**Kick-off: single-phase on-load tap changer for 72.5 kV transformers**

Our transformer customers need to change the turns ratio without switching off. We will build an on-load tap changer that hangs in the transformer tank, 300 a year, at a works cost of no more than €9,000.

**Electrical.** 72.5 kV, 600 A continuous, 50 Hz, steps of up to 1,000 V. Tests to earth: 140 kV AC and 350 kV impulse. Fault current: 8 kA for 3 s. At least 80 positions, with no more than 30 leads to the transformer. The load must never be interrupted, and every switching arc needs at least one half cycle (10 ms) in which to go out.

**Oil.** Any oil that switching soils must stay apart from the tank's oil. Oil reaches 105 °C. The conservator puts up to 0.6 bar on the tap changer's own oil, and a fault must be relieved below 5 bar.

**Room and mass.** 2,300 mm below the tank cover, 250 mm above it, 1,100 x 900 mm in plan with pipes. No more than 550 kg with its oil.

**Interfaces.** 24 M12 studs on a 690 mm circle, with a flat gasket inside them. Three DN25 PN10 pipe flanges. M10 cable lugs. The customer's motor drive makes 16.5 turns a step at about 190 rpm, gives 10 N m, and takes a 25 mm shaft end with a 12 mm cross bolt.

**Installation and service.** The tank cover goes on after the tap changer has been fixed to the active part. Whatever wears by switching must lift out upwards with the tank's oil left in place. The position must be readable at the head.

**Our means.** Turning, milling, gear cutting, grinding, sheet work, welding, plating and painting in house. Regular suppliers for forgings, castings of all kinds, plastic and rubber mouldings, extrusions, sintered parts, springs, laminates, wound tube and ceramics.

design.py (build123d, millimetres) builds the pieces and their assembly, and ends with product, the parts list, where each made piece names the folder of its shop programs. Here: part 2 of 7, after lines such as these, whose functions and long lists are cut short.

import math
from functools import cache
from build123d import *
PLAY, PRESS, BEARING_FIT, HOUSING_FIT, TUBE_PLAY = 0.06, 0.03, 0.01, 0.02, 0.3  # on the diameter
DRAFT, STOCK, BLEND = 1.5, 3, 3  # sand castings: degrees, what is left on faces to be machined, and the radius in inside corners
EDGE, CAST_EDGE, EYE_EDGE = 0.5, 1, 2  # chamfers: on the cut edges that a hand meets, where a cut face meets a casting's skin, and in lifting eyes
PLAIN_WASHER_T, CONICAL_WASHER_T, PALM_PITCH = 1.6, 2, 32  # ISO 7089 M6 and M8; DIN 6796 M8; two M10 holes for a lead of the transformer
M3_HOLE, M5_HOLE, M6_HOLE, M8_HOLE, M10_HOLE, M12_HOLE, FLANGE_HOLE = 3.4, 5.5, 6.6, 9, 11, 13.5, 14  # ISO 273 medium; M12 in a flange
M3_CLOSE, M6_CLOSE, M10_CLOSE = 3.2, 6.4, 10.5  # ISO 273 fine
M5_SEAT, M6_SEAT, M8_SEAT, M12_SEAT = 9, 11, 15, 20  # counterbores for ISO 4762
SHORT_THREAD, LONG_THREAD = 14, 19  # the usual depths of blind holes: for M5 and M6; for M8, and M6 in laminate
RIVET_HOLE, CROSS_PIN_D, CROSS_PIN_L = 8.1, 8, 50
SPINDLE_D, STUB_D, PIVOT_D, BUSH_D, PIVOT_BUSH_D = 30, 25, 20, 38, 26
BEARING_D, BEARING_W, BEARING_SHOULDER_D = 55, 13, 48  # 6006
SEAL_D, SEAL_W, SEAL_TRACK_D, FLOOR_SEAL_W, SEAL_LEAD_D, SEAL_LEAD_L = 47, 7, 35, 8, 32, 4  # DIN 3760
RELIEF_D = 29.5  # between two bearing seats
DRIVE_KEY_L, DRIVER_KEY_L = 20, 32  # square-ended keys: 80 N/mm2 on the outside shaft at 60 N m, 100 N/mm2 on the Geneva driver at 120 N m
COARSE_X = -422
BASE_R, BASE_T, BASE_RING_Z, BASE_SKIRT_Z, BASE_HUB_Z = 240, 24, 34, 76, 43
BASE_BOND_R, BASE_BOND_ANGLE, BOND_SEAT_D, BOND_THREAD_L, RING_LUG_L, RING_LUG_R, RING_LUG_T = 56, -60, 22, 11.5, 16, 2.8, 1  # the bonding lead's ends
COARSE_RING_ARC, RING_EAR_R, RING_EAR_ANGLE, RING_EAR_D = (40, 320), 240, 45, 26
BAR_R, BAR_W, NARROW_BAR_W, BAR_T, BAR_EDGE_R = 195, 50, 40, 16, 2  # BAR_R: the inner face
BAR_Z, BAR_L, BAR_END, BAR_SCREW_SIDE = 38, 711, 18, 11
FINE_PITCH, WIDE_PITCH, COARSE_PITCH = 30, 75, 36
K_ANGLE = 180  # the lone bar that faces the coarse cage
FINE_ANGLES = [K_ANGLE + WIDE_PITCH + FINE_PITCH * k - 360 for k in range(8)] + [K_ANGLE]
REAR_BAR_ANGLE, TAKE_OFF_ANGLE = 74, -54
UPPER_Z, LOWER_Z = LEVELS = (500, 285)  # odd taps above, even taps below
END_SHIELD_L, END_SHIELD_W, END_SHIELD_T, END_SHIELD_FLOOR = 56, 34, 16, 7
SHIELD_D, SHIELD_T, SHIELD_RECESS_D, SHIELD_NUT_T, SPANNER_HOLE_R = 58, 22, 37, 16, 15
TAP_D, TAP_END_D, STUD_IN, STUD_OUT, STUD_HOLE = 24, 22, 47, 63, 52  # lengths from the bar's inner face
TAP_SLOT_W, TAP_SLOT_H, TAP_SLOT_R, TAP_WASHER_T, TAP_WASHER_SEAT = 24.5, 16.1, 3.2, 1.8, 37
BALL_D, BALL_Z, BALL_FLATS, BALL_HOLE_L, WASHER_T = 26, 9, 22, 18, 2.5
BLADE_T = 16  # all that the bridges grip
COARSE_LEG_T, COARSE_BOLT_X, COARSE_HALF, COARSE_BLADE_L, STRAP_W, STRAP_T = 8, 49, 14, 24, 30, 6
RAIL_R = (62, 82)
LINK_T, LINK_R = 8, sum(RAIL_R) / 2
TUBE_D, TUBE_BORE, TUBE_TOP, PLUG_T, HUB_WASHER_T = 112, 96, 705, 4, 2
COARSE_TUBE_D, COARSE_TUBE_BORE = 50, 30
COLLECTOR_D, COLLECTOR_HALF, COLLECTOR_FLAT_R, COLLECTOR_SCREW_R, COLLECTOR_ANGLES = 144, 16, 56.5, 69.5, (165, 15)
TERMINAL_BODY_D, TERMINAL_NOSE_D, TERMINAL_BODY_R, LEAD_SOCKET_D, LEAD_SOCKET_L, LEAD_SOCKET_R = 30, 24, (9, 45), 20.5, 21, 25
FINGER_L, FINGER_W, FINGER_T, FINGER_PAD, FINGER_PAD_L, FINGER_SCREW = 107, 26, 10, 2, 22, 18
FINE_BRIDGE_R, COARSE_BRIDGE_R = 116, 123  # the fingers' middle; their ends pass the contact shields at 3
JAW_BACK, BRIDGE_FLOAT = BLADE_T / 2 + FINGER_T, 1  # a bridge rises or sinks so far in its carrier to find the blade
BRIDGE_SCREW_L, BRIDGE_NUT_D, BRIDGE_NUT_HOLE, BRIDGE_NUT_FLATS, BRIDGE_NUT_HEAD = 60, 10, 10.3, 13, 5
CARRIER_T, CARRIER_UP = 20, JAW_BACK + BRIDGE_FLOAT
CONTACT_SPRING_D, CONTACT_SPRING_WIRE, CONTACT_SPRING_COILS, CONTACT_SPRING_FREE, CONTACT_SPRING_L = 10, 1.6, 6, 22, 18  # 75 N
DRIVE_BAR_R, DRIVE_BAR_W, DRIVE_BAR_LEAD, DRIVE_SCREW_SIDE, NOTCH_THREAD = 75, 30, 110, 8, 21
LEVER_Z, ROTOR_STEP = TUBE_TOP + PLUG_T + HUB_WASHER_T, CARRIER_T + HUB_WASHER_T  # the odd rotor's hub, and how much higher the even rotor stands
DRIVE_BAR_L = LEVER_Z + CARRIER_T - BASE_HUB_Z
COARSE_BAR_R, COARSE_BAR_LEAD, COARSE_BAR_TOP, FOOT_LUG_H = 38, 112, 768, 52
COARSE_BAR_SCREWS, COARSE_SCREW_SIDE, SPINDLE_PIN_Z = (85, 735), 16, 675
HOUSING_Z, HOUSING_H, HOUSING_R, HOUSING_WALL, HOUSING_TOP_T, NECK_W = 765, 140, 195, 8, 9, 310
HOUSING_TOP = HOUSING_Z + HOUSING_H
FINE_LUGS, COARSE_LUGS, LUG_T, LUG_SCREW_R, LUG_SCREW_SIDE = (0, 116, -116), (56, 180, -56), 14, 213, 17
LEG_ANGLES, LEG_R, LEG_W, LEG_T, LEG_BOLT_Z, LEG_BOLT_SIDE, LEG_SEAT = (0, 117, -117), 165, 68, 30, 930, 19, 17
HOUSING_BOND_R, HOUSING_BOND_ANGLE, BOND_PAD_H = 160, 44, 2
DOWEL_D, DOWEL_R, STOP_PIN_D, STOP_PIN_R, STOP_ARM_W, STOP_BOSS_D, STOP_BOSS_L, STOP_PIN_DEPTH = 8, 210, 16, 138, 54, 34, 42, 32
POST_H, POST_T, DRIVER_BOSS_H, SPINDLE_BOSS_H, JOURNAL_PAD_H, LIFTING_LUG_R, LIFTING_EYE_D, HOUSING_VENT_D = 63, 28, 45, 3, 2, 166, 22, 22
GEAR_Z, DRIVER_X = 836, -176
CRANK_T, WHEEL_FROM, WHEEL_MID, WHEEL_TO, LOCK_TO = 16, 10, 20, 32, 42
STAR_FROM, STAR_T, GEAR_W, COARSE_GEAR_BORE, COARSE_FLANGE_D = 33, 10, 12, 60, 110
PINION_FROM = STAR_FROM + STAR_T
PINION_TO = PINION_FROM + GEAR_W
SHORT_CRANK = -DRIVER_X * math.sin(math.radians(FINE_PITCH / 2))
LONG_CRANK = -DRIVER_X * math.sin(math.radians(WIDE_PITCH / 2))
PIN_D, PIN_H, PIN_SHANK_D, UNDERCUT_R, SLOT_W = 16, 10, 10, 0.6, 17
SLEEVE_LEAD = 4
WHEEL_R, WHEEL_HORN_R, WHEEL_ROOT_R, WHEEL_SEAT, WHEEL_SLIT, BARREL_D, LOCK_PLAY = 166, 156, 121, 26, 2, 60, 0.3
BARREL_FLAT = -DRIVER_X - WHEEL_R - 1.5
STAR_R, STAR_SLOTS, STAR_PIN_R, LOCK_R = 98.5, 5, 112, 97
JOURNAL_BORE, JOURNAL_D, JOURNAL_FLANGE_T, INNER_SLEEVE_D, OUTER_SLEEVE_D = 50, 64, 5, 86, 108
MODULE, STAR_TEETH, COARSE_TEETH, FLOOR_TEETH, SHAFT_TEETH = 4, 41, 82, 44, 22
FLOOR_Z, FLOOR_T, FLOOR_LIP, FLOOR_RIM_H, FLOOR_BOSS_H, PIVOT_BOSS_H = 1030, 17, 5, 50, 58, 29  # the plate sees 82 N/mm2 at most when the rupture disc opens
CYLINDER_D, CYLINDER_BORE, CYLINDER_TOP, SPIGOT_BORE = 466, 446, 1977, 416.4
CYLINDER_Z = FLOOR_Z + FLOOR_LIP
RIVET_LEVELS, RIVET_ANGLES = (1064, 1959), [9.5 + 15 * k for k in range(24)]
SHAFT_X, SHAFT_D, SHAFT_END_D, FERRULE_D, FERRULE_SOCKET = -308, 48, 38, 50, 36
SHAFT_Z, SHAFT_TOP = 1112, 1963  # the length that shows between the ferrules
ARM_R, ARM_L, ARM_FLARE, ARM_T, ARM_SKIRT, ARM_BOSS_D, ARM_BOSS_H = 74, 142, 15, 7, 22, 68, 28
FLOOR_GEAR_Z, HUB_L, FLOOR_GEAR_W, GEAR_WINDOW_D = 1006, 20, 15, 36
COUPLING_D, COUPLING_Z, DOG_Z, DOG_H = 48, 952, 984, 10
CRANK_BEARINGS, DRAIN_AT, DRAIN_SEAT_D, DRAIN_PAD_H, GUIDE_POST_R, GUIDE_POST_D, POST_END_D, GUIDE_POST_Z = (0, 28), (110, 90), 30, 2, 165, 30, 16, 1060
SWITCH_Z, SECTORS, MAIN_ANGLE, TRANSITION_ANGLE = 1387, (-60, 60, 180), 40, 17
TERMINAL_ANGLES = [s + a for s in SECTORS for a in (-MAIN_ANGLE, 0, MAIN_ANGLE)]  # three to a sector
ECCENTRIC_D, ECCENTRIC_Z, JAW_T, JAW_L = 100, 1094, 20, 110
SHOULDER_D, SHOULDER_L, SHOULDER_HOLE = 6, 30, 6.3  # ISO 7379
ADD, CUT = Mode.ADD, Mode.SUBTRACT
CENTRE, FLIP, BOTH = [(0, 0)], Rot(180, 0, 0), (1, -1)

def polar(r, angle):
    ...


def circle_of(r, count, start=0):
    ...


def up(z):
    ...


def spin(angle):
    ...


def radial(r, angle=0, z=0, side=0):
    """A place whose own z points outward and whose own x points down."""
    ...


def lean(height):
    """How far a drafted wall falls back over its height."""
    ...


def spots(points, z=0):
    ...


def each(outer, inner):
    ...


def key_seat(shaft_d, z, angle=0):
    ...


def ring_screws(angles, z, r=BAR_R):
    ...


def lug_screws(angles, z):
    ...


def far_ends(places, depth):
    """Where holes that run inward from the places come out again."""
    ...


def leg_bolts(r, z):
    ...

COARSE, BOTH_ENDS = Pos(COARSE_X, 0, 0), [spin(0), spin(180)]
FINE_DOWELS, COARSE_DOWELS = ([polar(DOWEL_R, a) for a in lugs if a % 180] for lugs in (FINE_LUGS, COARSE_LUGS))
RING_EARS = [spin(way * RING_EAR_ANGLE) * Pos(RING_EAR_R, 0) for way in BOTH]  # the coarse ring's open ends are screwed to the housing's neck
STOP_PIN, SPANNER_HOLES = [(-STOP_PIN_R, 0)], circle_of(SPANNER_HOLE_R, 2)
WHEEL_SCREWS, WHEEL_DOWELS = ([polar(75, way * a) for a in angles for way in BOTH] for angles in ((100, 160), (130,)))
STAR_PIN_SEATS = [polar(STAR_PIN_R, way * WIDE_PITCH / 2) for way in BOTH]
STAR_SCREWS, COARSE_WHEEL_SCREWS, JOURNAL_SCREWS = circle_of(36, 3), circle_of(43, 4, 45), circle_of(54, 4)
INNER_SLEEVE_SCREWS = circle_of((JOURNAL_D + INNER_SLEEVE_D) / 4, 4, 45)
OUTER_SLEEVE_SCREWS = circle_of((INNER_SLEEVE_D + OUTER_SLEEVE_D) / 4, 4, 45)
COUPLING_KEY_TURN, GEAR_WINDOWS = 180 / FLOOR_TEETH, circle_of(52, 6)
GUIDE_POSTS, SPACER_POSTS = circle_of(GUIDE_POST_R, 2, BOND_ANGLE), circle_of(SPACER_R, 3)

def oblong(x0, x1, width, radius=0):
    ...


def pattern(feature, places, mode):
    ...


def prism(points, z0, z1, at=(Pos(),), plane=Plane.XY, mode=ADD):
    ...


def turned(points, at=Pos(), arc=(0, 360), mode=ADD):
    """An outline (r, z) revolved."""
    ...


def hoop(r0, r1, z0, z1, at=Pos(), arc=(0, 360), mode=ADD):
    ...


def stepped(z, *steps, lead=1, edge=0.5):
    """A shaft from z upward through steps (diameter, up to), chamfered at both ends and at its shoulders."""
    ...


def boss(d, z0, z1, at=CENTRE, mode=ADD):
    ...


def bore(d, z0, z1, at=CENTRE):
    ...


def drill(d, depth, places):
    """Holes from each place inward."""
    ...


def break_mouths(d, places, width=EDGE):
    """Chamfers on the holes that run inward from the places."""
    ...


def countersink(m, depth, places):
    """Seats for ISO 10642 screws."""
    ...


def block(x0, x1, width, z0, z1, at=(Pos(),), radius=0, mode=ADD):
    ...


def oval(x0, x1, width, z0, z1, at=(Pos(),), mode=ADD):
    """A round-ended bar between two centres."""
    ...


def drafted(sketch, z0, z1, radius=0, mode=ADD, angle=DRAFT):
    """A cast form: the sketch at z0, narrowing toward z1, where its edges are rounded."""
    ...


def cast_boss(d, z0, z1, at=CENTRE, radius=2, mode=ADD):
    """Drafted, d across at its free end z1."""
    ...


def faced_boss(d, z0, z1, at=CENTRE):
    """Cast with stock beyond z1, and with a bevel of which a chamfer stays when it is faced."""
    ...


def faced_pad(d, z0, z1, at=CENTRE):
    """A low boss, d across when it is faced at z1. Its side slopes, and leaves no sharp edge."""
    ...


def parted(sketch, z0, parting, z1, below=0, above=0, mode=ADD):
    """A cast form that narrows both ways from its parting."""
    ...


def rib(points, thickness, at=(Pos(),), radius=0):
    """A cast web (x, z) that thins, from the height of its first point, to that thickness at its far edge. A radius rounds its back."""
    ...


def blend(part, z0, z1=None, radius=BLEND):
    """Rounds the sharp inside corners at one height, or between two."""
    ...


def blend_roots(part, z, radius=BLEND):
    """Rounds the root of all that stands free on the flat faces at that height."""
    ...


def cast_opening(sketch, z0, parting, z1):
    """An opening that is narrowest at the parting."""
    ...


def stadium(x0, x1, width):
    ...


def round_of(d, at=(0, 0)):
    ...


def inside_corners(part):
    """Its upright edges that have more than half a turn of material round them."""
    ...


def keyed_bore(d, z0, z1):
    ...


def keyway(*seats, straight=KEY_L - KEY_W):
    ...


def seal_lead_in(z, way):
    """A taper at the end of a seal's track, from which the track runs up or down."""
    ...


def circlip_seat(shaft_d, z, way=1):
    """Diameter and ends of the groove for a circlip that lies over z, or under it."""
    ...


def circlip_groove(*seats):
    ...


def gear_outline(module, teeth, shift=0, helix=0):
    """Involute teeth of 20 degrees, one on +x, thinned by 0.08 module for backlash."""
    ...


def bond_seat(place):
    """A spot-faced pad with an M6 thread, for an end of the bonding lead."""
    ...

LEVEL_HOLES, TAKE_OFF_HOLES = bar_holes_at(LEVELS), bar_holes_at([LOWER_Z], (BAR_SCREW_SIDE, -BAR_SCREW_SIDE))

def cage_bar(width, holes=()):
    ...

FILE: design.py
@cache
def make_fine_bar():
    with BuildPart() as bar:  # its slots key the tap contacts
        add(cage_bar(BAR_W))
        block(-TAP_SLOT_H / 2, TAP_SLOT_H / 2, TAP_SLOT_W, -BAR_T, 0, LEVEL_HOLES, TAP_SLOT_R, CUT)
        drill(TAP_WASHER_SEAT, TAP_WASHER_T, each(LEVEL_HOLES, [up(-BAR_T) * FLIP]))
    return bar.part


@cache
def make_coarse_bar():
    return cage_bar(NARROW_BAR_W, LEVEL_HOLES)


@cache
def make_take_off_bar():
    return cage_bar(NARROW_BAR_W, TAKE_OFF_HOLES)


@cache
def make_end_shield():
    half = (END_SHIELD_L - END_SHIELD_W) / 2
    with BuildPart() as shield:
        drafted(stadium(-half, half, END_SHIELD_W), 0, END_SHIELD_T, 5)
        drafted(stadium(-BAR_SCREW_SIDE, BAR_SCREW_SIDE, 20), END_SHIELD_T, END_SHIELD_FLOOR, 1.5, CUT)
        fillet(shield.faces().sort_by(Axis.Z)[-1].inner_wires().edges(), 1)
        cast_boss(M8_HOLE, END_SHIELD_FLOOR, 0, [(way * BAR_SCREW_SIDE, 0) for way in BOTH], 0, CUT)
    return shield.part


@cache
def make_tap_contact():
    """M24 x 1.5 in the middle; a blade inside the cage, a palm for an M10 lug outside. The blade's flats run on through the bar's slot, which keeps it level."""
    with BuildPart() as stud:
        stepped(-STUD_IN, (TAP_END_D, -SHIELD_NUT_T - 2), (TAP_D, BAR_T + SHIELD_NUT_T + 2), (TAP_END_D, STUD_OUT), lead=2)
        for z0, z1 in ((-STUD_IN, BAR_T), (BAR_T + SHIELD_T, STUD_OUT)):
            block(BLADE_T / 2, TAP_D, TAP_D, z0, z1, BOTH_ENDS, mode=CUT)
        drill(M10_CLOSE, TAP_D, [radial(TAP_D / 2, 0, STUD_HOLE)])
    return stud.part


@cache
def make_contact_shield():
    """A rounded nut that clamps the tap contact and screens its edges."""
    recess = SHIELD_RECESS_D / 2
    with BuildPart() as shield:
        turned([(TAP_D / 2, 0), (SHIELD_D / 2, 0, 3), (SHIELD_D / 2, SHIELD_T, 8), (recess, SHIELD_T, 2), (recess, SHIELD_NUT_T), (TAP_D / 2, SHIELD_NUT_T)])
        drill(3, 5, spots(SPANNER_HOLES, SHIELD_NUT_T))  # for a pin spanner
    return shield.part


CORNER_RELIEF = [(1.5, NARROW_BAR_W / 2 - 1.5)]
COARSE_BOLT_HOLE = Pos(COARSE_BOLT_X, 0, 0) * radial(NARROW_BAR_W / 2 + COARSE_LEG_T, 90)


@cache
def make_coarse_contact():
    h, side, out, end = COARSE_HALF, NARROW_BAR_W / 2, NARROW_BAR_W / 2 + COARSE_LEG_T, COARSE_BOLT_X + STRAP_W / 2
    with BuildPart() as contact:
        prism([(-h, -h, 1), (0, -h, 2), (0, side), (end, side, 2), (end, out, 2), (-h, out, 8)], -h, h)
        bore(6, -h, h, CORNER_RELIEF)
        prism([(y * 12, z * BLADE_T / 2, 3) for y, z in ((-1, -1), (1, -1), (1, 1), (-1, 1))], -h - COARSE_BLADE_L, -h, plane=Plane.YZ)
        drill(8, LONG_THREAD, [radial(0)])
        drill(M10_HOLE, COARSE_LEG_T, [COARSE_BOLT_HOLE])
    return contact.part


@cache
def make_coarse_strap():
    with BuildPart() as strap:
        block(-15, UPPER_Z - LOWER_Z + 15, STRAP_W, 0, STRAP_T, radius=8)
        bore(M10_HOLE, 0, STRAP_T, [(0, 0), (UPPER_Z - LOWER_Z, 0)])
        bore(M10_HOLE, 0, STRAP_T, [((UPPER_Z - LOWER_Z + way * PALM_PITCH) / 2, 0) for way in BOTH])
    return strap.part


@cache
def make_ball_nut():
    with BuildPart() as nut:
        with Locations(up(BALL_Z)):
            Sphere(BALL_D / 2)
        split(bisect_by=Plane.XY)
        bore(10, 0, BALL_HOLE_L)
        block(BALL_FLATS / 2, BALL_D, BALL_D, 0, BALL_D, BOTH_ENDS, mode=CUT)  # spanner flats
    return nut.part


REAR_ARM_HOLE, TAKE_OFF_ARM_HOLES = [radial(BAR_R, REAR_BAR_ANGLE)], ring_screws([TAKE_OFF_ANGLE], 0)
TAKE_OFF_PALM = [polar(BAR_R - k * PALM_PITCH, TAKE_OFF_ANGLE) for k in (1, 2)]


def rail(part, arc, *arms):
    """A collector arc with arms (angle, width) out to the cage bars; its edges are rounded against discharges."""
    hoop(*RAIL_R, -BLADE_T / 2, BLADE_T / 2, arc=arc)
    fillet(part.edges().filter_by(Axis.Z), 5)
    for angle, width in arms:
        block(LINK_R - 6, BAR_R, width, -BLADE_T / 2, BLADE_T / 2, [spin(angle)])
    fillet(inside_corners(part), 7)
    fillet([edge for face in part.faces().filter_by(Axis.Z) for edge in face.edges()], 2)


@cache
def make_upper_collector_arc():
    with BuildPart() as arc:
        rail(arc, (-14, 268), (REAR_BAR_ANGLE, 20))
        drill(8, LONG_THREAD, REAR_ARM_HOLE)
        bore(10, -BLADE_T / 2, BLADE_T / 2, [(LINK_R, 0)])
    return arc.part


@cache
def make_lower_collector_arc():
    with BuildPart() as arc:
        rail(arc, (57, 330), (REAR_BAR_ANGLE, 20), (TAKE_OFF_ANGLE, NARROW_BAR_W))
        drill(8, LONG_THREAD, REAR_ARM_HOLE + TAKE_OFF_ARM_HOLES)
        bore(M10_HOLE, -BLADE_T / 2, BLADE_T / 2, TAKE_OFF_PALM)  # for the fine winding's lead
    return arc.part


LINK_L = -COARSE_X - LINK_R - BAR_R - STUD_HOLE


@cache
def make_cage_link():
    with BuildPart() as link:
        oval(0, LINK_L, 25, 0, LINK_T)
        bore(M10_HOLE, 0, LINK_T, [(0, 0), (LINK_L, 0)])
    return link.part


# ======== Rotors

TUBE_HOLES = [radial(TUBE_D / 2, angle, z - BASE_HUB_Z) for angle, z in zip(COLLECTOR_ANGLES, LEVELS)]
LEAD_SOCKET = radial(TERMINAL_BODY_D / 2, 180, LEAD_SOCKET_R)
SPINDLE_PIN_HOLE = radial(COARSE_TUBE_D / 2, 0, SPINDLE_PIN_Z)
CARRIER_SCREW_HOLE = radial(COARSE_TUBE_D / 2, -COARSE_BAR_LEAD, UPPER_Z + CARRIER_UP + CARRIER_T / 2)
CARRIER_THREAD = radial(COARSE_BAR_R, COARSE_BAR_LEAD, CARRIER_T / 2)


@cache
def make_centre_tube():
    with BuildPart() as tube:
        hoop(TUBE_BORE / 2, TUBE_D / 2, 0, TUBE_TOP - BASE_HUB_Z)
        drill(TERMINAL_NOSE_D + 0.5, 12, TUBE_HOLES)
    return tube.part


@cache
def make_collector_ring():
    r, band, rib, h = TUBE_D / 2 + 0.1, TUBE_D / 2 + 4, COLLECTOR_D / 2, COLLECTOR_HALF
    with BuildPart() as ring:
        turned([(r, -h), (band, -h, 1.5), (band, -BLADE_T / 2, 1), (rib, -BLADE_T / 2, 2), (rib, BLADE_T / 2, 2), (band, BLADE_T / 2, 1), (band, h, 1.5), (r, h)])
        block(30, COLLECTOR_FLAT_R, TERMINAL_NOSE_D + 12, -h, h, radius=6.5, mode=CUT)  # the terminal's seat
        block(COLLECTOR_SCREW_R, rib, 60, -h, h, mode=CUT)
        drill(M8_HOLE, 20, [radial(rib)])
    return ring.part


@cache
def make_collector_terminal():
    with BuildPart() as terminal:  # its nose is bolted to the ring through the tube; the lead is brazed into the socket
        stepped(TERMINAL_BODY_R[0], (TERMINAL_BODY_D, TERMINAL_BODY_R[1]), (TERMINAL_NOSE_D, COLLECTOR_FLAT_R))
        drill(8, LONG_THREAD, [up(COLLECTOR_FLAT_R)])
        drill(LEAD_SOCKET_D, LEAD_SOCKET_L, [LEAD_SOCKET])
    return terminal.part


@cache
def make_tube_plug():
    with BuildPart() as plug:
        stepped(-30, (TUBE_BORE - 0.1, 0), (TUBE_D, PLUG_T), (INNER_SLEEVE_D, PLUG_T + HUB_WASHER_T - 0.5), lead=0.5)
        bore(JOURNAL_BORE, -30, PLUG_T)
        bore(JOURNAL_D, -15, PLUG_T + HUB_WASHER_T)
    return plug.part


@cache
def make_hub_washer():
    with BuildPart() as washer:  # a rotor's hub turns on it
        hoop((INNER_SLEEVE_D + TUBE_PLAY) / 2, TUBE_D / 2, 0, HUB_WASHER_T)
    return washer.part


def notch_screws(angle):
    return [radial(DRIVE_BAR_R, angle, CARRIER_T / 2, way * DRIVE_SCREW_SIDE) for way in BOTH]


def bar_ring(part, outside, inside, angle):
    """A ring with a notched pad that takes a drive bar."""
    boss(outside, 0, CARRIER_T)
    block(0, DRIVE_BAR_R + BAR_T + 2, DRIVE_BAR_W + 16, 0, CARRIER_T, [spin(angle)], radius=5)
    fillet(inside_corners(part), 7)
    block(DRIVE_BAR_R, DRIVE_BAR_R + 30, DRIVE_BAR_W + 0.2, 0, CARRIER_T, [spin(angle)], radius=3.5, mode=CUT)
    bore(inside, 0, CARRIER_T)
    drill(6, NOTCH_THREAD, notch_screws(angle))


def bridge_arm(r):
    oval(0, r + FINGER_SCREW, FINGER_W, 0, CARRIER_T)
    bore(BRIDGE_NUT_HOLE, 0, CARRIER_T, [(r + way * FINGER_SCREW, 0) for way in BOTH])


@cache
def make_bridge_carrier():
    with BuildPart() as carrier:
        bridge_arm(FINE_BRIDGE_R)
        bar_ring(carrier, COLLECTOR_D, TUBE_D + 1, DRIVE_BAR_LEAD)
    return carrier.part


@cache
def make_foot_ring():
    with BuildPart() as ring:
        bar_ring(ring, COLLECTOR_D, TUBE_D + 0.4, DRIVE_BAR_LEAD)
    return ring.part


def rotor_hub(inside, angle, screws):
    with BuildPart() as hub:
        bar_ring(hub, 116, inside, angle)
        bore(M5_HOLE, 0, CARRIER_T, screws)
        bore(M5_SEAT, 0, 6, screws)
    return hub.part


@cache
def make_inner_rotor_hub():
    return rotor_hub(JOURNAL_D + 0.2, DRIVE_BAR_LEAD, INNER_SLEEVE_SCREWS)


@cache
def make_outer_rotor_hub():
    return rotor_hub(INNER_SLEEVE_D + 0.2, -DRIVE_BAR_LEAD, OUTER_SLEEVE_SCREWS)


DRIVE_BAR_HOLES = (CARRIER_T / 2, DRIVE_BAR_L - CARRIER_T / 2, UPPER_Z + CARRIER_UP + CARRIER_T / 2 - BASE_HUB_Z, LOWER_Z + CARRIER_UP + CARRIER_T / 2 - BASE_HUB_Z - ROTOR_STEP)


def drive_bar_screws(heights):
    return [radial(BAR_T, 0, z, way * DRIVE_SCREW_SIDE) for z in heights for way in BOTH]


@cache
def make_drive_bar():
    with BuildPart() as bar:
        block(0, BAR_T, DRIVE_BAR_W, 0, DRIVE_BAR_L, radius=2 * BAR_EDGE_R)
        drill(6.6, BAR_T, drive_bar_screws(DRIVE_BAR_HOLES))
    return bar.part


@cache
def make_bridge_contact():
    """One of a bridge's two jaws: a pad at each end, with lead-ins of 30 degrees that climb onto the blades."""
    half, lead = FINGER_W / 2, FINGER_PAD / math.tan(math.radians(30))
    with BuildPart() as finger:
        prism([(lead - half, 0), (half - lead, 0), (half, FINGER_PAD), (half, FINGER_T), (-half, FINGER_T), (-half, FINGER_PAD)], -FINGER_L / 2, FINGER_L / 2, plane=Plane.YZ)
        block(-FINGER_L / 2, FINGER_L / 2, FINGER_W, 0, FINGER_T, radius=3, mode=Mode.INTERSECT)
        block(FINGER_PAD_L - FINGER_L / 2, FINGER_L / 2 - FINGER_PAD_L, FINGER_W, 0, FINGER_PAD, mode=CUT)
        bore(SHOULDER_HOLE, 0, FINGER_T, [(way * FINGER_SCREW, 0) for way in BOTH])
    return finger.part


BRIDGE_NUT_L, BRIDGE_NUT_SOCKET = CARRIER_T + 2 * BRIDGE_FLOAT, BRIDGE_SCREW_L - CONTACT_SPRING_L - 2 * JAW_BACK


@cache
def make_bridge_nut():
    """Seats on a shoulder screw, whose spring draws it onto the upper jaw as hard as it presses the lower one. It slides in the carrier."""
    with BuildPart() as nut:
        hex_head(BRIDGE_NUT_FLATS, BRIDGE_NUT_L + BRIDGE_NUT_HEAD)
        hoop(BRIDGE_NUT_D / 2, BRIDGE_NUT_FLATS, 0, BRIDGE_NUT_L, mode=CUT)
        bore(SHOULDER_D + 0.1, 0, BRIDGE_NUT_SOCKET)
        bore(5, 0, BRIDGE_NUT_SOCKET + SHORT_THREAD)
    return nut.part


@cache
def make_bridge_spacer():
    with BuildPart() as spacer:  # keeps the jaws 15 apart between taps
        hoop(3.3, 6, 0, BLADE_T + 2 * FINGER_PAD - 1)
    return spacer.part


def coil_spring(d, wire, length):
    with BuildPart() as spring:  # drawn as the room that its coils take
        hoop(d / 2 - wire, d / 2, 0, length)
    return spring.part


@cache
def make_contact_spring():
    return coil_spring(CONTACT_SPRING_D, CONTACT_SPRING_WIRE, CONTACT_SPRING_L)


@cache
def make_coarse_tube():
    with BuildPart() as tube:
        hoop(COARSE_TUBE_BORE / 2, COARSE_TUBE_D / 2, 0, TUBE_TOP - BASE_HUB_Z)
        drill(CROSS_PIN_D, COARSE_TUBE_D, [up(-BASE_HUB_Z) * SPINDLE_PIN_HOLE])
        drill(8.2, 14, [up(-BASE_HUB_Z) * CARRIER_SCREW_HOLE])
    return tube.part


@cache
def make_coarse_carrier():
    with BuildPart() as carrier:
        bridge_arm(COARSE_BRIDGE_R)
        boss(68, 0, CARRIER_T)
        block(0, COARSE_BAR_R, 30, 0, CARRIER_T, [spin(COARSE_BAR_LEAD)])
        fillet(inside_corners(carrier), 6.5)
        fillet([edge for face in carrier.faces().filter_by(Axis.Z) for edge in face.outer_wire().edges()], 1)
        bore(COARSE_TUBE_D + 0.2, 0, CARRIER_T)
        drill(8, 14, [CARRIER_THREAD])
    return carrier.part


def coarse_bar_screws(r, z):
    return [radial(r, 0, z, way * COARSE_SCREW_SIDE) for way in BOTH]


COARSE_BAR_Z = BASE_HUB_Z + CARRIER_T - 2
COARSE_BAR_HOLES = [*[s for z in COARSE_BAR_SCREWS for s in coarse_bar_screws(BAR_T, z - COARSE_BAR_Z)], radial(BAR_T, 0, LOWER_Z + CARRIER_UP + CARRIER_T / 2 - COARSE_BAR_Z)]


@cache
def coarse_foot_casting():
    with BuildSketch() as disc:
        Circle(74)
        add(spin(72) * stadium(0, 95, 84))
        fillet([v for v in disc.vertices() if abs(Vector(v).length - 74) < 0.01 and abs(v.Y) > 1], 12)
    with BuildPart() as casting:
        drafted(disc.sketch, -STOCK, CARRIER_T, 7)
        drafted(oblong(COARSE_TUBE_D / 2 - STOCK, COARSE_BAR_R + STOCK, BAR_W + 2, 3), CARRIER_T, FOOT_LUG_H, 2)
        fillet(casting.faces().filter_by(Axis.Z).sort_by(Axis.Z)[1].inner_wires().edges(), 2)
    return casting.part


@cache
def make_coarse_foot():
    with BuildPart() as foot:
        add(coarse_foot_casting())
        split(bisect_by=Plane.XY)
        oval(-BAR_W / 2 - 2, BAR_W / 2 + 2, BAR_T, COARSE_BAR_Z - BASE_HUB_Z, FOOT_LUG_H, [Pos(COARSE_BAR_R + BAR_T / 2, 0) * spin(90)], CUT)
        bore(COARSE_TUBE_D + 0.3, 0, FOOT_LUG_H)
        drill(8, 20, coarse_bar_screws(COARSE_BAR_R, COARSE_BAR_SCREWS[0] - BASE_HUB_Z))
    return foot.part


@cache
def make_coarse_drive_bar():
    with BuildPart() as bar:
        block(0, BAR_T, BAR_W, 0, COARSE_BAR_TOP - COARSE_BAR_Z, radius=BAR_EDGE_R)
        drill(M8_HOLE, BAR_T, COARSE_BAR_HOLES)
    return bar.part


# ======== Gear housing and Geneva gearing


def twin_drum(inset):
    with BuildSketch() as plan:
        with Locations(Pos(), COARSE):
            Circle(HOUSING_R - inset)
        add(oblong(COARSE_X, 0, NECK_W - 2 * inset))
        fillet([corner for corner in plan.vertices() if abs(corner.Y) > 1], 12 + inset)
    return plan.sketch


LEGS = [spin(a) for a in LEG_ANGLES]
HOUSING_SCREWS = lug_screws(FINE_LUGS, LUG_T) + each([COARSE], lug_screws(COARSE_LUGS, LUG_T) + each(RING_EARS, [up(LUG_T)]))
HOUSING_DOWELS = each(spots(FINE_DOWELS) + each([COARSE], spots(COARSE_DOWELS)), [FLIP])
HOUSING_VENTS = each([COARSE], spots([polar(145, 30 * k) for k in range(-5, 6)], HOUSING_H)) + spots([polar(120, way * a) for a in (26, 60, 92) for way in BOTH], HOUSING_H)
LIFTING_EYE_L = 24
LIFTING_EYE = COARSE * radial(LIFTING_LUG_R + LIFTING_EYE_L / 2, 180, HOUSING_H + 38)
HOUSING_BOND = spin(HOUSING_BOND_ANGLE) * Pos(HOUSING_BOND_R, 0, HOUSING_H + BOND_PAD_H) * spin(180)
JOURNAL_Z = HOUSING_TOP + JOURNAL_PAD_H


@cache
def housing_form():
    top, driver = HOUSING_H, Pos(DRIVER_X, 0, 0)
    lugs = [spin(a) for a in FINE_LUGS] + [COARSE * spin(a) for a in COARSE_LUGS]
    with BuildPart() as form:
        drafted(twin_drum(-2), -STOCK, top, 5)
        drafted(twin_drum(-8), -STOCK, 9, 3)
        for lug in lugs:
            drafted(lug * oblong(HOUSING_R - 10, 227, 60, 8), -STOCK, LUG_T + 2, 3)
        for ear, way in zip(RING_EARS, BOTH):
            drafted(COARSE * ear * spin(way * (90 - RING_EAR_ANGLE)) * stadium(-16, 0, RING_EAR_D), -STOCK, LUG_T + 2, 3)
        rib([(HOUSING_R - 6, LUG_T), (222, LUG_T), (HOUSING_R - 6, 66)], 6, lugs)
        blend(form, -STOCK, top)
        # posts for the compartment's legs, the lifting lug at the far end, and the bearings
        for leg in LEGS:
            drafted(leg * oblong(LEG_R - POST_T, LEG_R + STOCK + 1, LEG_W + 2, 6), top, top + POST_H, 3)
        rib([(-34, top), (34, top), (24, top + POST_H + 4, 12), (-24, top + POST_H + 4, 12)], 20, [COARSE * Pos(-LIFTING_LUG_R, 0) * spin(90)])
        cast_boss(64, top, top + DRIVER_BOSS_H, [(DRIVER_X, 0)])
        faced_pad(66, top, top + SPINDLE_BOSS_H, [(COARSE_X, 0)])
        faced_pad(136, top, top + JOURNAL_PAD_H)
        cast_boss(BOND_SEAT_D - 4, top, top + BOND_PAD_H + STOCK, [polar(HOUSING_BOND_R, HOUSING_BOND_ANGLE)], 0)
        blend(form, top, radius=2.5)
        rib([(88, top), (LEG_R - POST_T + 4, top), (LEG_R - POST_T + 4, top + POST_H - 4)], 8, LEGS[1:])
        rib([(28, top), (72, top), (28, top + DRIVER_BOSS_H - 2)], 6, [driver * spin(a) for a in (90, 180, 270)])
        blend(form, top, top + POST_H, 2)
    return form.part


@cache
def housing_casting():
    under = HOUSING_H - HOUSING_TOP_T
    with BuildPart() as casting:  # the inside
        add(housing_form())
        drafted(twin_drum(HOUSING_WALL - 2), -STOCK, under, 4, CUT)
        cast_boss(140, under, under - 12, radius=4)
        blend(casting, under)
        cast_boss(56, under, under - STOCK, [(DRIVER_X, 0)])
        cast_boss(30, under, under - 4, [(COARSE_X - STOP_PIN_R, 0)])
    return casting.part


@cache
def make_gear_housing():
    top, under, driver, spindle = HOUSING_H, HOUSING_H - HOUSING_TOP_T, [(DRIVER_X, 0)], [(COARSE_X, 0)]
    with BuildPart() as housing:
        add(housing_casting())
        split(bisect_by=Plane.XY)
        chamfer(housing.faces().sort_by(Axis.Z)[0].edges(), EDGE)
        for d, z, at in ((140, top + JOURNAL_PAD_H, CENTRE), (70, top + SPINDLE_BOSS_H, spindle), (60, under - STOCK, driver)):
            bore(d, z, z + STOCK, at)
        block(LEG_R, LEG_R + 10, LEG_W + 10, top + 1, top + POST_H, LEGS, mode=CUT)
        bore(BUSH_D, under, top + DRIVER_BOSS_H, driver + spindle)
        bore(JOURNAL_D, under - 12, top + JOURNAL_PAD_H)
        bore(6, under - 12, top + JOURNAL_PAD_H, JOURNAL_SCREWS)
        bore(STOP_PIN_D, under - 4, top, [(COARSE_X - STOP_PIN_R, 0)])
        drill(HOUSING_VENT_D, HOUSING_TOP_T, HOUSING_VENTS)
        break_mouths(HOUSING_VENT_D, HOUSING_VENTS + far_ends(HOUSING_VENTS, HOUSING_TOP_T))
        drill(LIFTING_EYE_D, LIFTING_EYE_L, [LIFTING_EYE])
        break_mouths(LIFTING_EYE_D, [LIFTING_EYE, *far_ends([LIFTING_EYE], LIFTING_EYE_L)], EYE_EDGE)
        drill(M8_HOLE, LUG_T, HOUSING_SCREWS)
        drill(M8_SEAT, 2, each(HOUSING_SCREWS, [up(2)]))
        drill(DOWEL_D, 12, HOUSING_DOWELS)
        bond_seat(HOUSING_BOND)
        drill(12, POST_T, leg_bolts(LEG_R, LEG_BOLT_Z - HOUSING_Z))
    return housing.part


@cache
def make_hollow_journal():
    foot, r = TUBE_TOP - 14 - JOURNAL_Z, (JOURNAL_D - PLAY) / 2
    with BuildPart() as journal:  # the leads come up through it, so it and its two sleeves are non-magnetic
        turned([(JOURNAL_BORE / 2, foot, 2), (r - 1, foot), (r, foot + 2), (r, 0), (29.95, 0), (29.95, JOURNAL_FLANGE_T), (JOURNAL_BORE / 2, JOURNAL_FLANGE_T, 3)])
    return journal.part


@cache
def make_journal_flange():
    with BuildPart() as flange:
        hoop(30, 66, 0, JOURNAL_FLANGE_T)
        countersink(6, JOURNAL_FLANGE_T, spots(JOURNAL_SCREWS, JOURNAL_FLANGE_T))
    return flange.part


@cache
def make_geneva_wheel():
    """Seven short slots for the 30 degree steps, and two deep ones in a raised sector for the 75 degree steps."""
    a, rests = -DRIVER_X, [K_ANGLE - angle for angle in FINE_ANGLES]
    wide = [spin(way * WIDE_PITCH / 2) for way in BOTH]
    with BuildPart() as room:  # for the short crank's pin
        hoop(WHEEL_ROOT_R, a + 10, WHEEL_MID, WHEEL_TO, arc=(9 - WIDE_PITCH / 2, WIDE_PITCH / 2 - 9))
        fillet(room.edges().filter_by(Axis.Z), 6.5)
    with BuildPart() as wheel:
        block(0, WHEEL_R, 52, WHEEL_FROM, WHEEL_MID, wide)
        hoop(20, WHEEL_R, WHEEL_FROM, WHEEL_MID, arc=(-WIDE_PITCH / 2, WIDE_PITCH / 2))
        hoop(WHEEL_ROOT_R, a, WHEEL_FROM, WHEEL_MID, mode=CUT)
        oval(0, a, SLOT_W, WHEEL_FROM, WHEEL_MID, wide, CUT)
        boss(2 * WHEEL_R, WHEEL_MID, WHEEL_TO)
        bore(BARREL_D + 2 * LOCK_PLAY, WHEEL_MID, WHEEL_TO, [polar(a, angle) for angle in rests])
        oval(a - SHORT_CRANK - 1, a, SLOT_W, WHEEL_MID, WHEEL_TO, [spin(angle - FINE_PITCH / 2) for angle in rests[:7]], CUT)
        hoop(WHEEL_HORN_R, a, WHEEL_MID, WHEEL_TO, arc=(-WIDE_PITCH, WIDE_PITCH), mode=CUT)
        pattern(room, wide, CUT)
        bore(OUTER_SLEEVE_D, WHEEL_FROM, WHEEL_TO)
        bore(PIN_SHANK_D, WHEEL_MID, WHEEL_TO, STAR_PIN_SEATS)
        bore(M6_HOLE, WHEEL_MID, WHEEL_TO, WHEEL_SCREWS)
        bore(M6_SEAT, WHEEL_MID, WHEEL_SEAT, WHEEL_SCREWS)
        bore(DOWEL_D, WHEEL_MID, WHEEL_TO, WHEEL_DOWELS)
        block(-WHEEL_R, 0, WHEEL_SLIT, WHEEL_MID, WHEEL_TO, mode=CUT)  # so that no steel closes round the leads
    return wheel.part


def lock_flange(z0, z1):
    """Carries a Geneva wheel and holds its star wheel still, but for the relief at the star pin."""
    boss(2 * LOCK_R, z0, z1)
    bore(2 * STAR_R + 9, z0, z1, [polar(-DRIVER_X, WIDE_PITCH / 2)])
    bore(6, z0, z1, WHEEL_SCREWS)
    bore(DOWEL_D, z0, z1, WHEEL_DOWELS)


def bore_lead_in(d, z):
    turned([(0, z), (d / 2 + 1, z), (d / 2, z + SLEEVE_LEAD), (0, z + SLEEVE_LEAD)], mode=CUT)


@cache
def make_inner_sleeve():
    foot = LEVER_Z + CARRIER_T - GEAR_Z
    with BuildPart() as sleeve:
        stepped(foot, (INNER_SLEEVE_D - 0.1, 0.5 - WHEEL_MID), (OUTER_SLEEVE_D - 3 * PLAY, LOCK_TO), lead=0.5)
        lock_flange(WHEEL_TO, LOCK_TO)
        bore(JOURNAL_D, foot, LOCK_TO)
        bore_lead_in(JOURNAL_D, foot)
        bore(5, foot, foot + 15, INNER_SLEEVE_SCREWS)
    return sleeve.part


@cache
def make_outer_sleeve():
    foot = LEVER_Z + ROTOR_STEP + CARRIER_T - GEAR_Z
    with BuildPart() as sleeve:
        stepped(foot, (OUTER_SLEEVE_D - 3 * PLAY, -WHEEL_MID), lead=0.5)
        lock_flange(-LOCK_TO, -WHEEL_TO)
        bore(INNER_SLEEVE_D, foot, 0)
        bore_lead_in(INNER_SLEEVE_D, foot)
        bore(5, foot, foot + 15, OUTER_SLEEVE_SCREWS)
    return sleeve.part


DRIVER_KEY, SPINDLE_KEY = key_seat(STUB_D, (COUPLING_Z + DOG_Z) / 2 - GEAR_Z), key_seat(SPINDLE_D, (STAR_FROM + PINION_TO) / 2)

@cache
def make_geneva_driver():
    with BuildPart() as shaft:  # its barrel locks both wheels, and is relieved for each in turn
        stepped(-PINION_TO - 22, (PIVOT_D - PLAY, -PINION_TO), (SPINDLE_D - PLAY, -STAR_FROM), (BARREL_D, STAR_FROM), (SPINDLE_D - PLAY, COUPLING_Z - GEAR_Z), (STUB_D - PLAY, DOG_Z + DOG_H + 7 - GEAR_Z))
        block(BARREL_FLAT, BARREL_D, BARREL_D, WHEEL_MID - 1, STAR_FROM + 0.5, [Pos(), spin(180) * FLIP], mode=CUT)
        drill(CROSS_PIN_D, BARREL_D, [radial(BARREL_D / 2, 90)])
        keyway(DRIVER_KEY, straight=DRIVER_KEY_L)
    return shaft.part


@cache
def make_geneva_crank():
    end = LONG_CRANK + 11
    with BuildPart() as crank:
        prism([(end, -11, 8), (end, 11, 8), (20, 40, 20), (-20, 40, 20), (-end, 11, 8), (-end, -11, 8), (-20, -40, 20), (20, -40, 20)], -CRANK_T / 2, CRANK_T / 2)
        bore(BARREL_D - 2 * PRESS, -CRANK_T / 2, CRANK_T / 2)
        bore(PIN_SHANK_D, -CRANK_T / 2, CRANK_T / 2, [(way * r, 0) for r in (SHORT_CRANK, LONG_CRANK) for way in BOTH])
        drill(CROSS_PIN_D, 80, [radial(40, 90)])
    return crank.part


def drive_pin(height, shank):
    with BuildPart() as pin:
        stepped(-shank, (PIN_SHANK_D + PRESS, 0), (PIN_D, height), lead=0.5)
        with Locations(up(-UNDERCUT_R)):  # lets the grinding wheel run out, and takes the notch from under the head
            Torus((PIN_SHANK_D + PRESS) / 2, UNDERCUT_R, mode=CUT)
    return pin.part


@cache
def make_drive_pin():
    return drive_pin(PIN_H, 10)


@cache
def make_tall_drive_pin():
    return drive_pin(WHEEL_TO - CRANK_T / 2 - 1, CRANK_T - 1)


@cache
def make_star_wheel():
    a, step = -DRIVER_X, 360 / STAR_SLOTS
    with BuildPart() as star:
        boss(2 * STAR_R, 0, STAR_T)
        for at in circle_of(a, STAR_SLOTS):
            bore(2 * (LOCK_R + LOCK_PLAY), 0, STAR_T, [at])
        oval(a - STAR_PIN_R - 1, a, SLOT_W, 0, STAR_T, [spin(step * (k + 0.5)) for k in range(STAR_SLOTS)], CUT)
        bore(SPINDLE_D, 0, STAR_T)
        bore(6, 0, STAR_T, STAR_SCREWS)
    return star.part


@cache
def make_star_pinion():
    with BuildPart() as pinion:
        extrude(gear_outline(MODULE, STAR_TEETH), GEAR_W, dir=(0, 0, 1))
        bore(SPINDLE_D, 0, GEAR_W)
        countersink(6, GEAR_W, spots(STAR_SCREWS, GEAR_W))
    return pinion.part


@cache
def make_coarse_gear():
    with BuildLine() as travel:
        CenterArc((0, 0), STOP_PIN_R, -2 * COARSE_PITCH - 1, 4 * COARSE_PITCH + 2)
    with BuildPart() as wheel:
        extrude(gear_outline(MODULE, COARSE_TEETH), GEAR_W, dir=(0, 0, 1))
        bore(COARSE_GEAR_BORE, 0, GEAR_W)
        bore(50, 0, GEAR_W, circle_of(90, 8))
        with BuildSketch():  # its ends meet the stop pin just past the first and the last coarse tap
            SlotArc(travel.line.edge(), STOP_PIN_D + 2)
        extrude(amount=GEAR_W, mode=CUT)
        countersink(8, GEAR_W, spots(COARSE_WHEEL_SCREWS, GEAR_W))
    return wheel.part


@cache
def make_coarse_spindle():
    with BuildPart() as spindle:
        stepped(TUBE_TOP - 60 - GEAR_Z, (COARSE_TUBE_BORE - TUBE_PLAY, TUBE_TOP - GEAR_Z), (40 - PLAY, 0.5 - PINION_FROM), (48, STAR_FROM), (SPINDLE_D - PLAY, HOUSING_TOP + SPINDLE_BOSS_H + 4 - GEAR_Z))
        keyway(SPINDLE_KEY)
        drill(CROSS_PIN_D, COARSE_TUBE_D, [up(-GEAR_Z) * SPINDLE_PIN_HOLE])
    return spindle.part


@cache
def make_coarse_gear_hub():
    with BuildPart() as hub:
        stepped(STAR_FROM, (COARSE_FLANGE_D, PINION_FROM), (COARSE_GEAR_BORE - PLAY, PINION_TO))
        keyed_bore(SPINDLE_D, STAR_FROM, PINION_TO)
        bore(8, STAR_FROM, PINION_FROM, COARSE_WHEEL_SCREWS)
    return hub.part


@cache
def make_coarse_sleeve():
    foot, flange = TUBE_TOP - GEAR_Z, -PINION_TO - 10
    with BuildPart() as sleeve:
        stepped(foot, (88, flange - 9), (70, flange), (COARSE_FLANGE_D, -PINION_TO), (COARSE_GEAR_BORE - PLAY, -PINION_FROM), edge=0)
        bore(40, foot, 0)
        block(COARSE_BAR_R, 50, 60, foot, flange, [spin(COARSE_BAR_LEAD)], mode=CUT)
        bore(8, flange, -PINION_TO, COARSE_WHEEL_SCREWS)
        drill(8, 17, each([spin(COARSE_BAR_LEAD)], coarse_bar_screws(COARSE_BAR_R, COARSE_BAR_SCREWS[1] - GEAR_Z)))
    return sleeve.part


# ======== Drive from the outside shaft


@cache
def make_coupling_sleeve():
    length = DOG_Z - COUPLING_Z
    with BuildPart() as sleeve:  # its quarter dog and the coupling shaft's leave half a turn free on reversal
        stepped(0, (COUPLING_D, length + DOG_H - 1))
        hoop(0, COUPLING_D, length, length + DOG_H, arc=(179.6, 450), mode=CUT)
        keyed_bore(STUB_D, 0, length + DOG_H)
    return sleeve.part


COUPLING_KEY = key_seat(SPINDLE_D, HUB_L / 2, COUPLING_KEY_TURN)


@cache
def make_coupling_shaft():
    face = DOG_Z + DOG_H - FLOOR_GEAR_Z
    with BuildPart() as shaft:  # its gear is pressed on as well as keyed
        stepped(face - DOG_H + 1, (COUPLING_D, 0), (SPINDLE_D + PRESS, HUB_L + 0.5), (PIVOT_D - PLAY, HUB_L + 20))
        hoop(0, COUPLING_D, face - DOG_H, face, arc=(180, 450), mode=CUT)
        bore(STUB_D + 0.2, face - DOG_H, face + 7.3)  # rides on the Geneva driver's end
        keyway(COUPLING_KEY, straight=DRIVE_KEY_L)
    return shaft.part


def floor_gear(teeth, shaft_d, windows=()):
    with BuildPart() as gear:
        extrude(up(HUB_L) * gear_outline(MODULE, teeth), FLOOR_GEAR_W, dir=(0, 0, -1))
        boss(COUPLING_D, 0, HUB_L)
        keyed_bore(shaft_d, 0, HUB_L)
        for window in windows:
            bore(GEAR_WINDOW_D, 0, HUB_L, [window])
    return gear.part


@cache
def make_floor_gear():
    return floor_gear(FLOOR_TEETH, SPINDLE_D, GEAR_WINDOWS)


@cache
def make_shaft_pinion():
    return floor_gear(SHAFT_TEETH, STUB_D)


FERRULE_PINS = [radial(FERRULE_D / 2, a, z) for a, z in ((-100, SHAFT_Z - 26), (-100, SHAFT_Z - 10), (-10, SHAFT_TOP + 10), (-10, SHAFT_TOP + 26))]
FERRULE_KEY, FERRULE_CLIP = key_seat(STUB_D, HUB_L / 2), circlip_seat(STUB_D, 0, -1)


@cache
def make_lower_ferrule():
    seat, top = FLOOR_Z + ARM_BOSS_H + 4 - FLOOR_GEAR_Z, SHAFT_Z - FLOOR_GEAR_Z
    with BuildPart() as ferrule:
        stepped(-12, (STUB_D - PLAY, HUB_L), (SPINDLE_D - PLAY, seat), (42, seat + 7), (FERRULE_D, top))
        bore(SHAFT_END_D, top - FERRULE_SOCKET, top)
        drill(CROSS_PIN_D, FERRULE_D, each([up(-FLOOR_GEAR_Z)], FERRULE_PINS[:2]))
        keyway(FERRULE_KEY, straight=DRIVE_KEY_L)
        circlip_groove(FERRULE_CLIP)
    return ferrule.part


@cache
def make_outside_shaft():
    length, end = SHAFT_TOP - SHAFT_Z, FERRULE_SOCKET - 1
    with BuildPart() as shaft:
        stepped(-end, (SHAFT_END_D - PLAY, 0), (SHAFT_D, length), (SHAFT_END_D - PLAY, length + end))
        drill(CROSS_PIN_D, FERRULE_D, each([up(-SHAFT_Z)], FERRULE_PINS))
    return shaft.part


@cache
def make_upper_ferrule():
    with BuildPart() as ferrule:
        stepped(0, (FERRULE_D, 2 * FERRULE_SOCKET))
        bore(SHAFT_END_D, 0, FERRULE_SOCKET)
        keyed_bore(STUB_D, FERRULE_SOCKET, 2 * FERRULE_SOCKET)
        drill(CROSS_PIN_D, FERRULE_D, each([up(-SHAFT_TOP)], FERRULE_PINS[2:]))
    return ferrule.part


CRANK_KEYS = [key_seat(SPINDLE_D, HUB_L / 2), key_seat(STUB_D, ECCENTRIC_Z + HUB_L / 2 - FLOOR_GEAR_Z, 180)]
CRANK_CLIPS = [circlip_seat(SPINDLE_D, FLOOR_Z - FLOOR_GEAR_Z, -1), circlip_seat(STUB_D, ECCENTRIC_Z + HUB_L - FLOOR_GEAR_Z)]
CRANK_SEATS = [(SPINDLE_D + BEARING_FIT, FLOOR_Z - FLOOR_GEAR_Z + z, FLOOR_Z - FLOOR_GEAR_Z + z + BEARING_W) for z in CRANK_BEARINGS]  # diameter, from, to


@cache
def make_crank_shaft():
    (seat, floor, lower_top), (_, upper_foot, shoulder) = CRANK_SEATS
    end = ECCENTRIC_Z - FLOOR_GEAR_Z
    with BuildPart() as shaft:
        stepped(-24, (20, 0), (SPINDLE_D - PLAY, floor), (seat, lower_top), (RELIEF_D, upper_foot), (seat, shoulder), (SEAL_TRACK_D, end), (STUB_D - PLAY, end + HUB_L + 4))
        seal_lead_in(end, -1)
        keyway(*CRANK_KEYS)
        circlip_groove(*CRANK_CLIPS)
    return shaft.part


@cache
def make_gear_shield():
    """A domed nut under the middle of the floor: holds the crank's gear and screens it. It is set with thread lock, as the shaft reverses."""
    with BuildPart() as shield:
        turned([(10, -5), (10.5, -5), (10.5, 0), (72, 0), (72, -6, 4), (56, -20, 30), (20, -27, 3), (20, -48, 10), (0, -48), (0, -30), (10, -30)])
        block(18, 30, 40, -48, -31, BOTH_ENDS, mode=CUT)  # spanner flats
    return shield.part


# ======== Oil compartment


def rivet_places(z):
    return [radial(CYLINDER_D / 2, a, z) for a in RIVET_ANGLES]


def gear_arm(inset):
    r = ARM_R - inset
    x, y = polar(r, 90 + ARM_FLARE)
    dx, dy = polar(ARM_L + 3 * inset, ARM_FLARE)
    with BuildSketch(Plane((SHAFT_X, 0, 0))) as plan:
        with BuildLine():
            ThreePointArc((x, y), (-r, 0), (x, -y))
            Polyline((x, -y), (x + dx, -y - dy), (x + dx, y + dy), (x, y))
        make_face()
    return plan.sketch


SPIGOT_R, LEG_FOOT, GUIDE_POST_SEAT = CYLINDER_BORE / 2 - 0.1, HOUSING_TOP + 2 - FLOOR_Z, GUIDE_POST_Z - FLOOR_Z
# what the lathe takes off the floor's rim, outside and inside
FLOOR_RIM_CUTS = (
    [(SPIGOT_R, FLOOR_LIP), (CYLINDER_D / 2 + 1, FLOOR_LIP), (CYLINDER_D / 2 + 1, FLOOR_RIM_H + 1), (SPIGOT_R - 2, FLOOR_RIM_H + 1), (SPIGOT_R, FLOOR_RIM_H - 4)],
    [(SPIGOT_BORE / 2 - 6, FLOOR_T + 2), (SPIGOT_BORE / 2, FLOOR_T + 7), (SPIGOT_BORE / 2, FLOOR_RIM_H + 1), (SPIGOT_BORE / 2 - 6, FLOOR_RIM_H + 1)],
)
FLOOR_PARTING = CAST_EDGE  # at the top of the chamfer on its lip
FLOOR_PADS = ((80, FLOOR_BOSS_H, CENTRE), (ARM_BOSS_D, ARM_BOSS_H, [(SHAFT_X, 0)]), (36, GUIDE_POST_SEAT, GUIDE_POSTS))  # diameter, height, places


@cache
def floor_casting():
    inner, outer, out = SPIGOT_BORE / 2 - STOCK, SPIGOT_R + STOCK, LEG_R + LEG_T
    root, back = lean(-LEG_FOOT), LEG_R + LEG_SEAT / 2
    with BuildPart() as arm:
        parted(gear_arm(0), -ARM_SKIRT, FLOOR_PARTING, FLOOR_LIP, 3, 3.5)
        drafted(gear_arm(ARM_T), -ARM_SKIRT, FLOOR_LIP - ARM_T, 2, CUT)
    with BuildPart() as casting:
        turned([(0, 0), (CYLINDER_D / 2 - FLOOR_PARTING, 0), (CYLINDER_D / 2, FLOOR_PARTING), (CYLINDER_D / 2 - 0.2, FLOOR_LIP + 2), (outer + 1, FLOOR_LIP + 2, 3), (outer, FLOOR_RIM_H, 2), (inner, FLOOR_RIM_H, 2), (inner - 1, FLOOR_T, 2), (0, FLOOR_T)])
        for leg in LEGS:
            drafted(leg * oblong(LEG_R - 2 - root, LEG_R + LEG_SEAT + 1 + root, LEG_W + 2 * root, 6), 0, LEG_FOOT, 2)
        blend_roots(casting, 0, 2 * BLEND)
        rib([(back, 0), (229, 0), (out, LEG_FOOT + 6), (back, LEG_FOOT + 6)], 8, LEGS, 1.5)
        rib([(back, 0), (out + 4, 0), (out, LEG_FOOT + 6), (back, LEG_FOOT + 6)], 4, each(LEGS, [Pos(0, way * (LEG_W / 2 - 2.5)) for way in BOTH]), 1.5)
        blend(casting, LEG_FOOT, 0)
        add(arm.part)
        # for crank bearings, coupling bush, guide posts and drain
        for d, height, at in FLOOR_PADS:
            faced_boss(d, FLOOR_LIP, height, at)
        cast_boss(40, FLOOR_LIP, PIVOT_BOSS_H, [(DRIVER_X, 0)], 5)
        blend(casting, FLOOR_T)
        blend_roots(casting, FLOOR_LIP)
        cast_boss(36, 0, -STOCK, [(DRIVER_X, 0)])
        faced_boss(26, 0, -DRAIN_PAD_H, [DRAIN_AT])
        for d, at in ((40, (0, 0)), (30, (SHAFT_X, 0))):
            cast_opening(round_of(d, at), -ARM_SKIRT, FLOOR_PARTING, FLOOR_BOSS_H + STOCK)
    return casting.part


@cache
def make_floor():
    bolts = leg_bolts(LEG_R + LEG_T + 2, LEG_BOLT_Z - FLOOR_Z)
    with BuildPart() as floor:
        add(floor_casting())
        for cut in FLOOR_RIM_CUTS:
            turned(cut, mode=CUT)
        for d, height, at in FLOOR_PADS:
            bore(d + 4, height, height + STOCK, at)
        bore(BUSH_D, -ARM_SKIRT, ARM_BOSS_H, [(SHAFT_X, 0)])
        block(LEG_R - 20, LEG_R, LEG_W + 20, LEG_FOOT, LEG_FOOT + POST_H, LEGS, mode=CUT)
        drill(M12_HOLE, LEG_T + 2, bolts)
        drill(M12_SEAT, LEG_T + 2 - LEG_SEAT, bolts)
        bore(BEARING_SHOULDER_D, 0, FLOOR_BOSS_H)
        bore(BEARING_D - HOUSING_FIT, 0, BEARING_W)
        bore(BEARING_D - HOUSING_FIT, CRANK_BEARINGS[1], FLOOR_BOSS_H)
        bore(38, -STOCK, 0, [(DRIVER_X, 0)])
        bore(26, 0, 20, [(DRIVER_X, 0)])
        bore(POST_END_D, 9, GUIDE_POST_SEAT, GUIDE_POSTS)
        bore(DRAIN_SEAT_D, -DRAIN_PAD_H - STOCK, -DRAIN_PAD_H, [DRAIN_AT])
        bore(12, -DRAIN_PAD_H, FLOOR_T, [DRAIN_AT])
        drill(RIVET_HOLE, 27, rivet_places(RIVET_LEVELS[0] - FLOOR_Z))
    return floor.part


CYLINDER_RIVETS = [place for level in RIVET_LEVELS for place in rivet_places(level - CYLINDER_Z)]
TERMINAL_HOLES = [radial(CYLINDER_D / 2, a, SWITCH_Z - CYLINDER_Z) for a in TERMINAL_ANGLES]
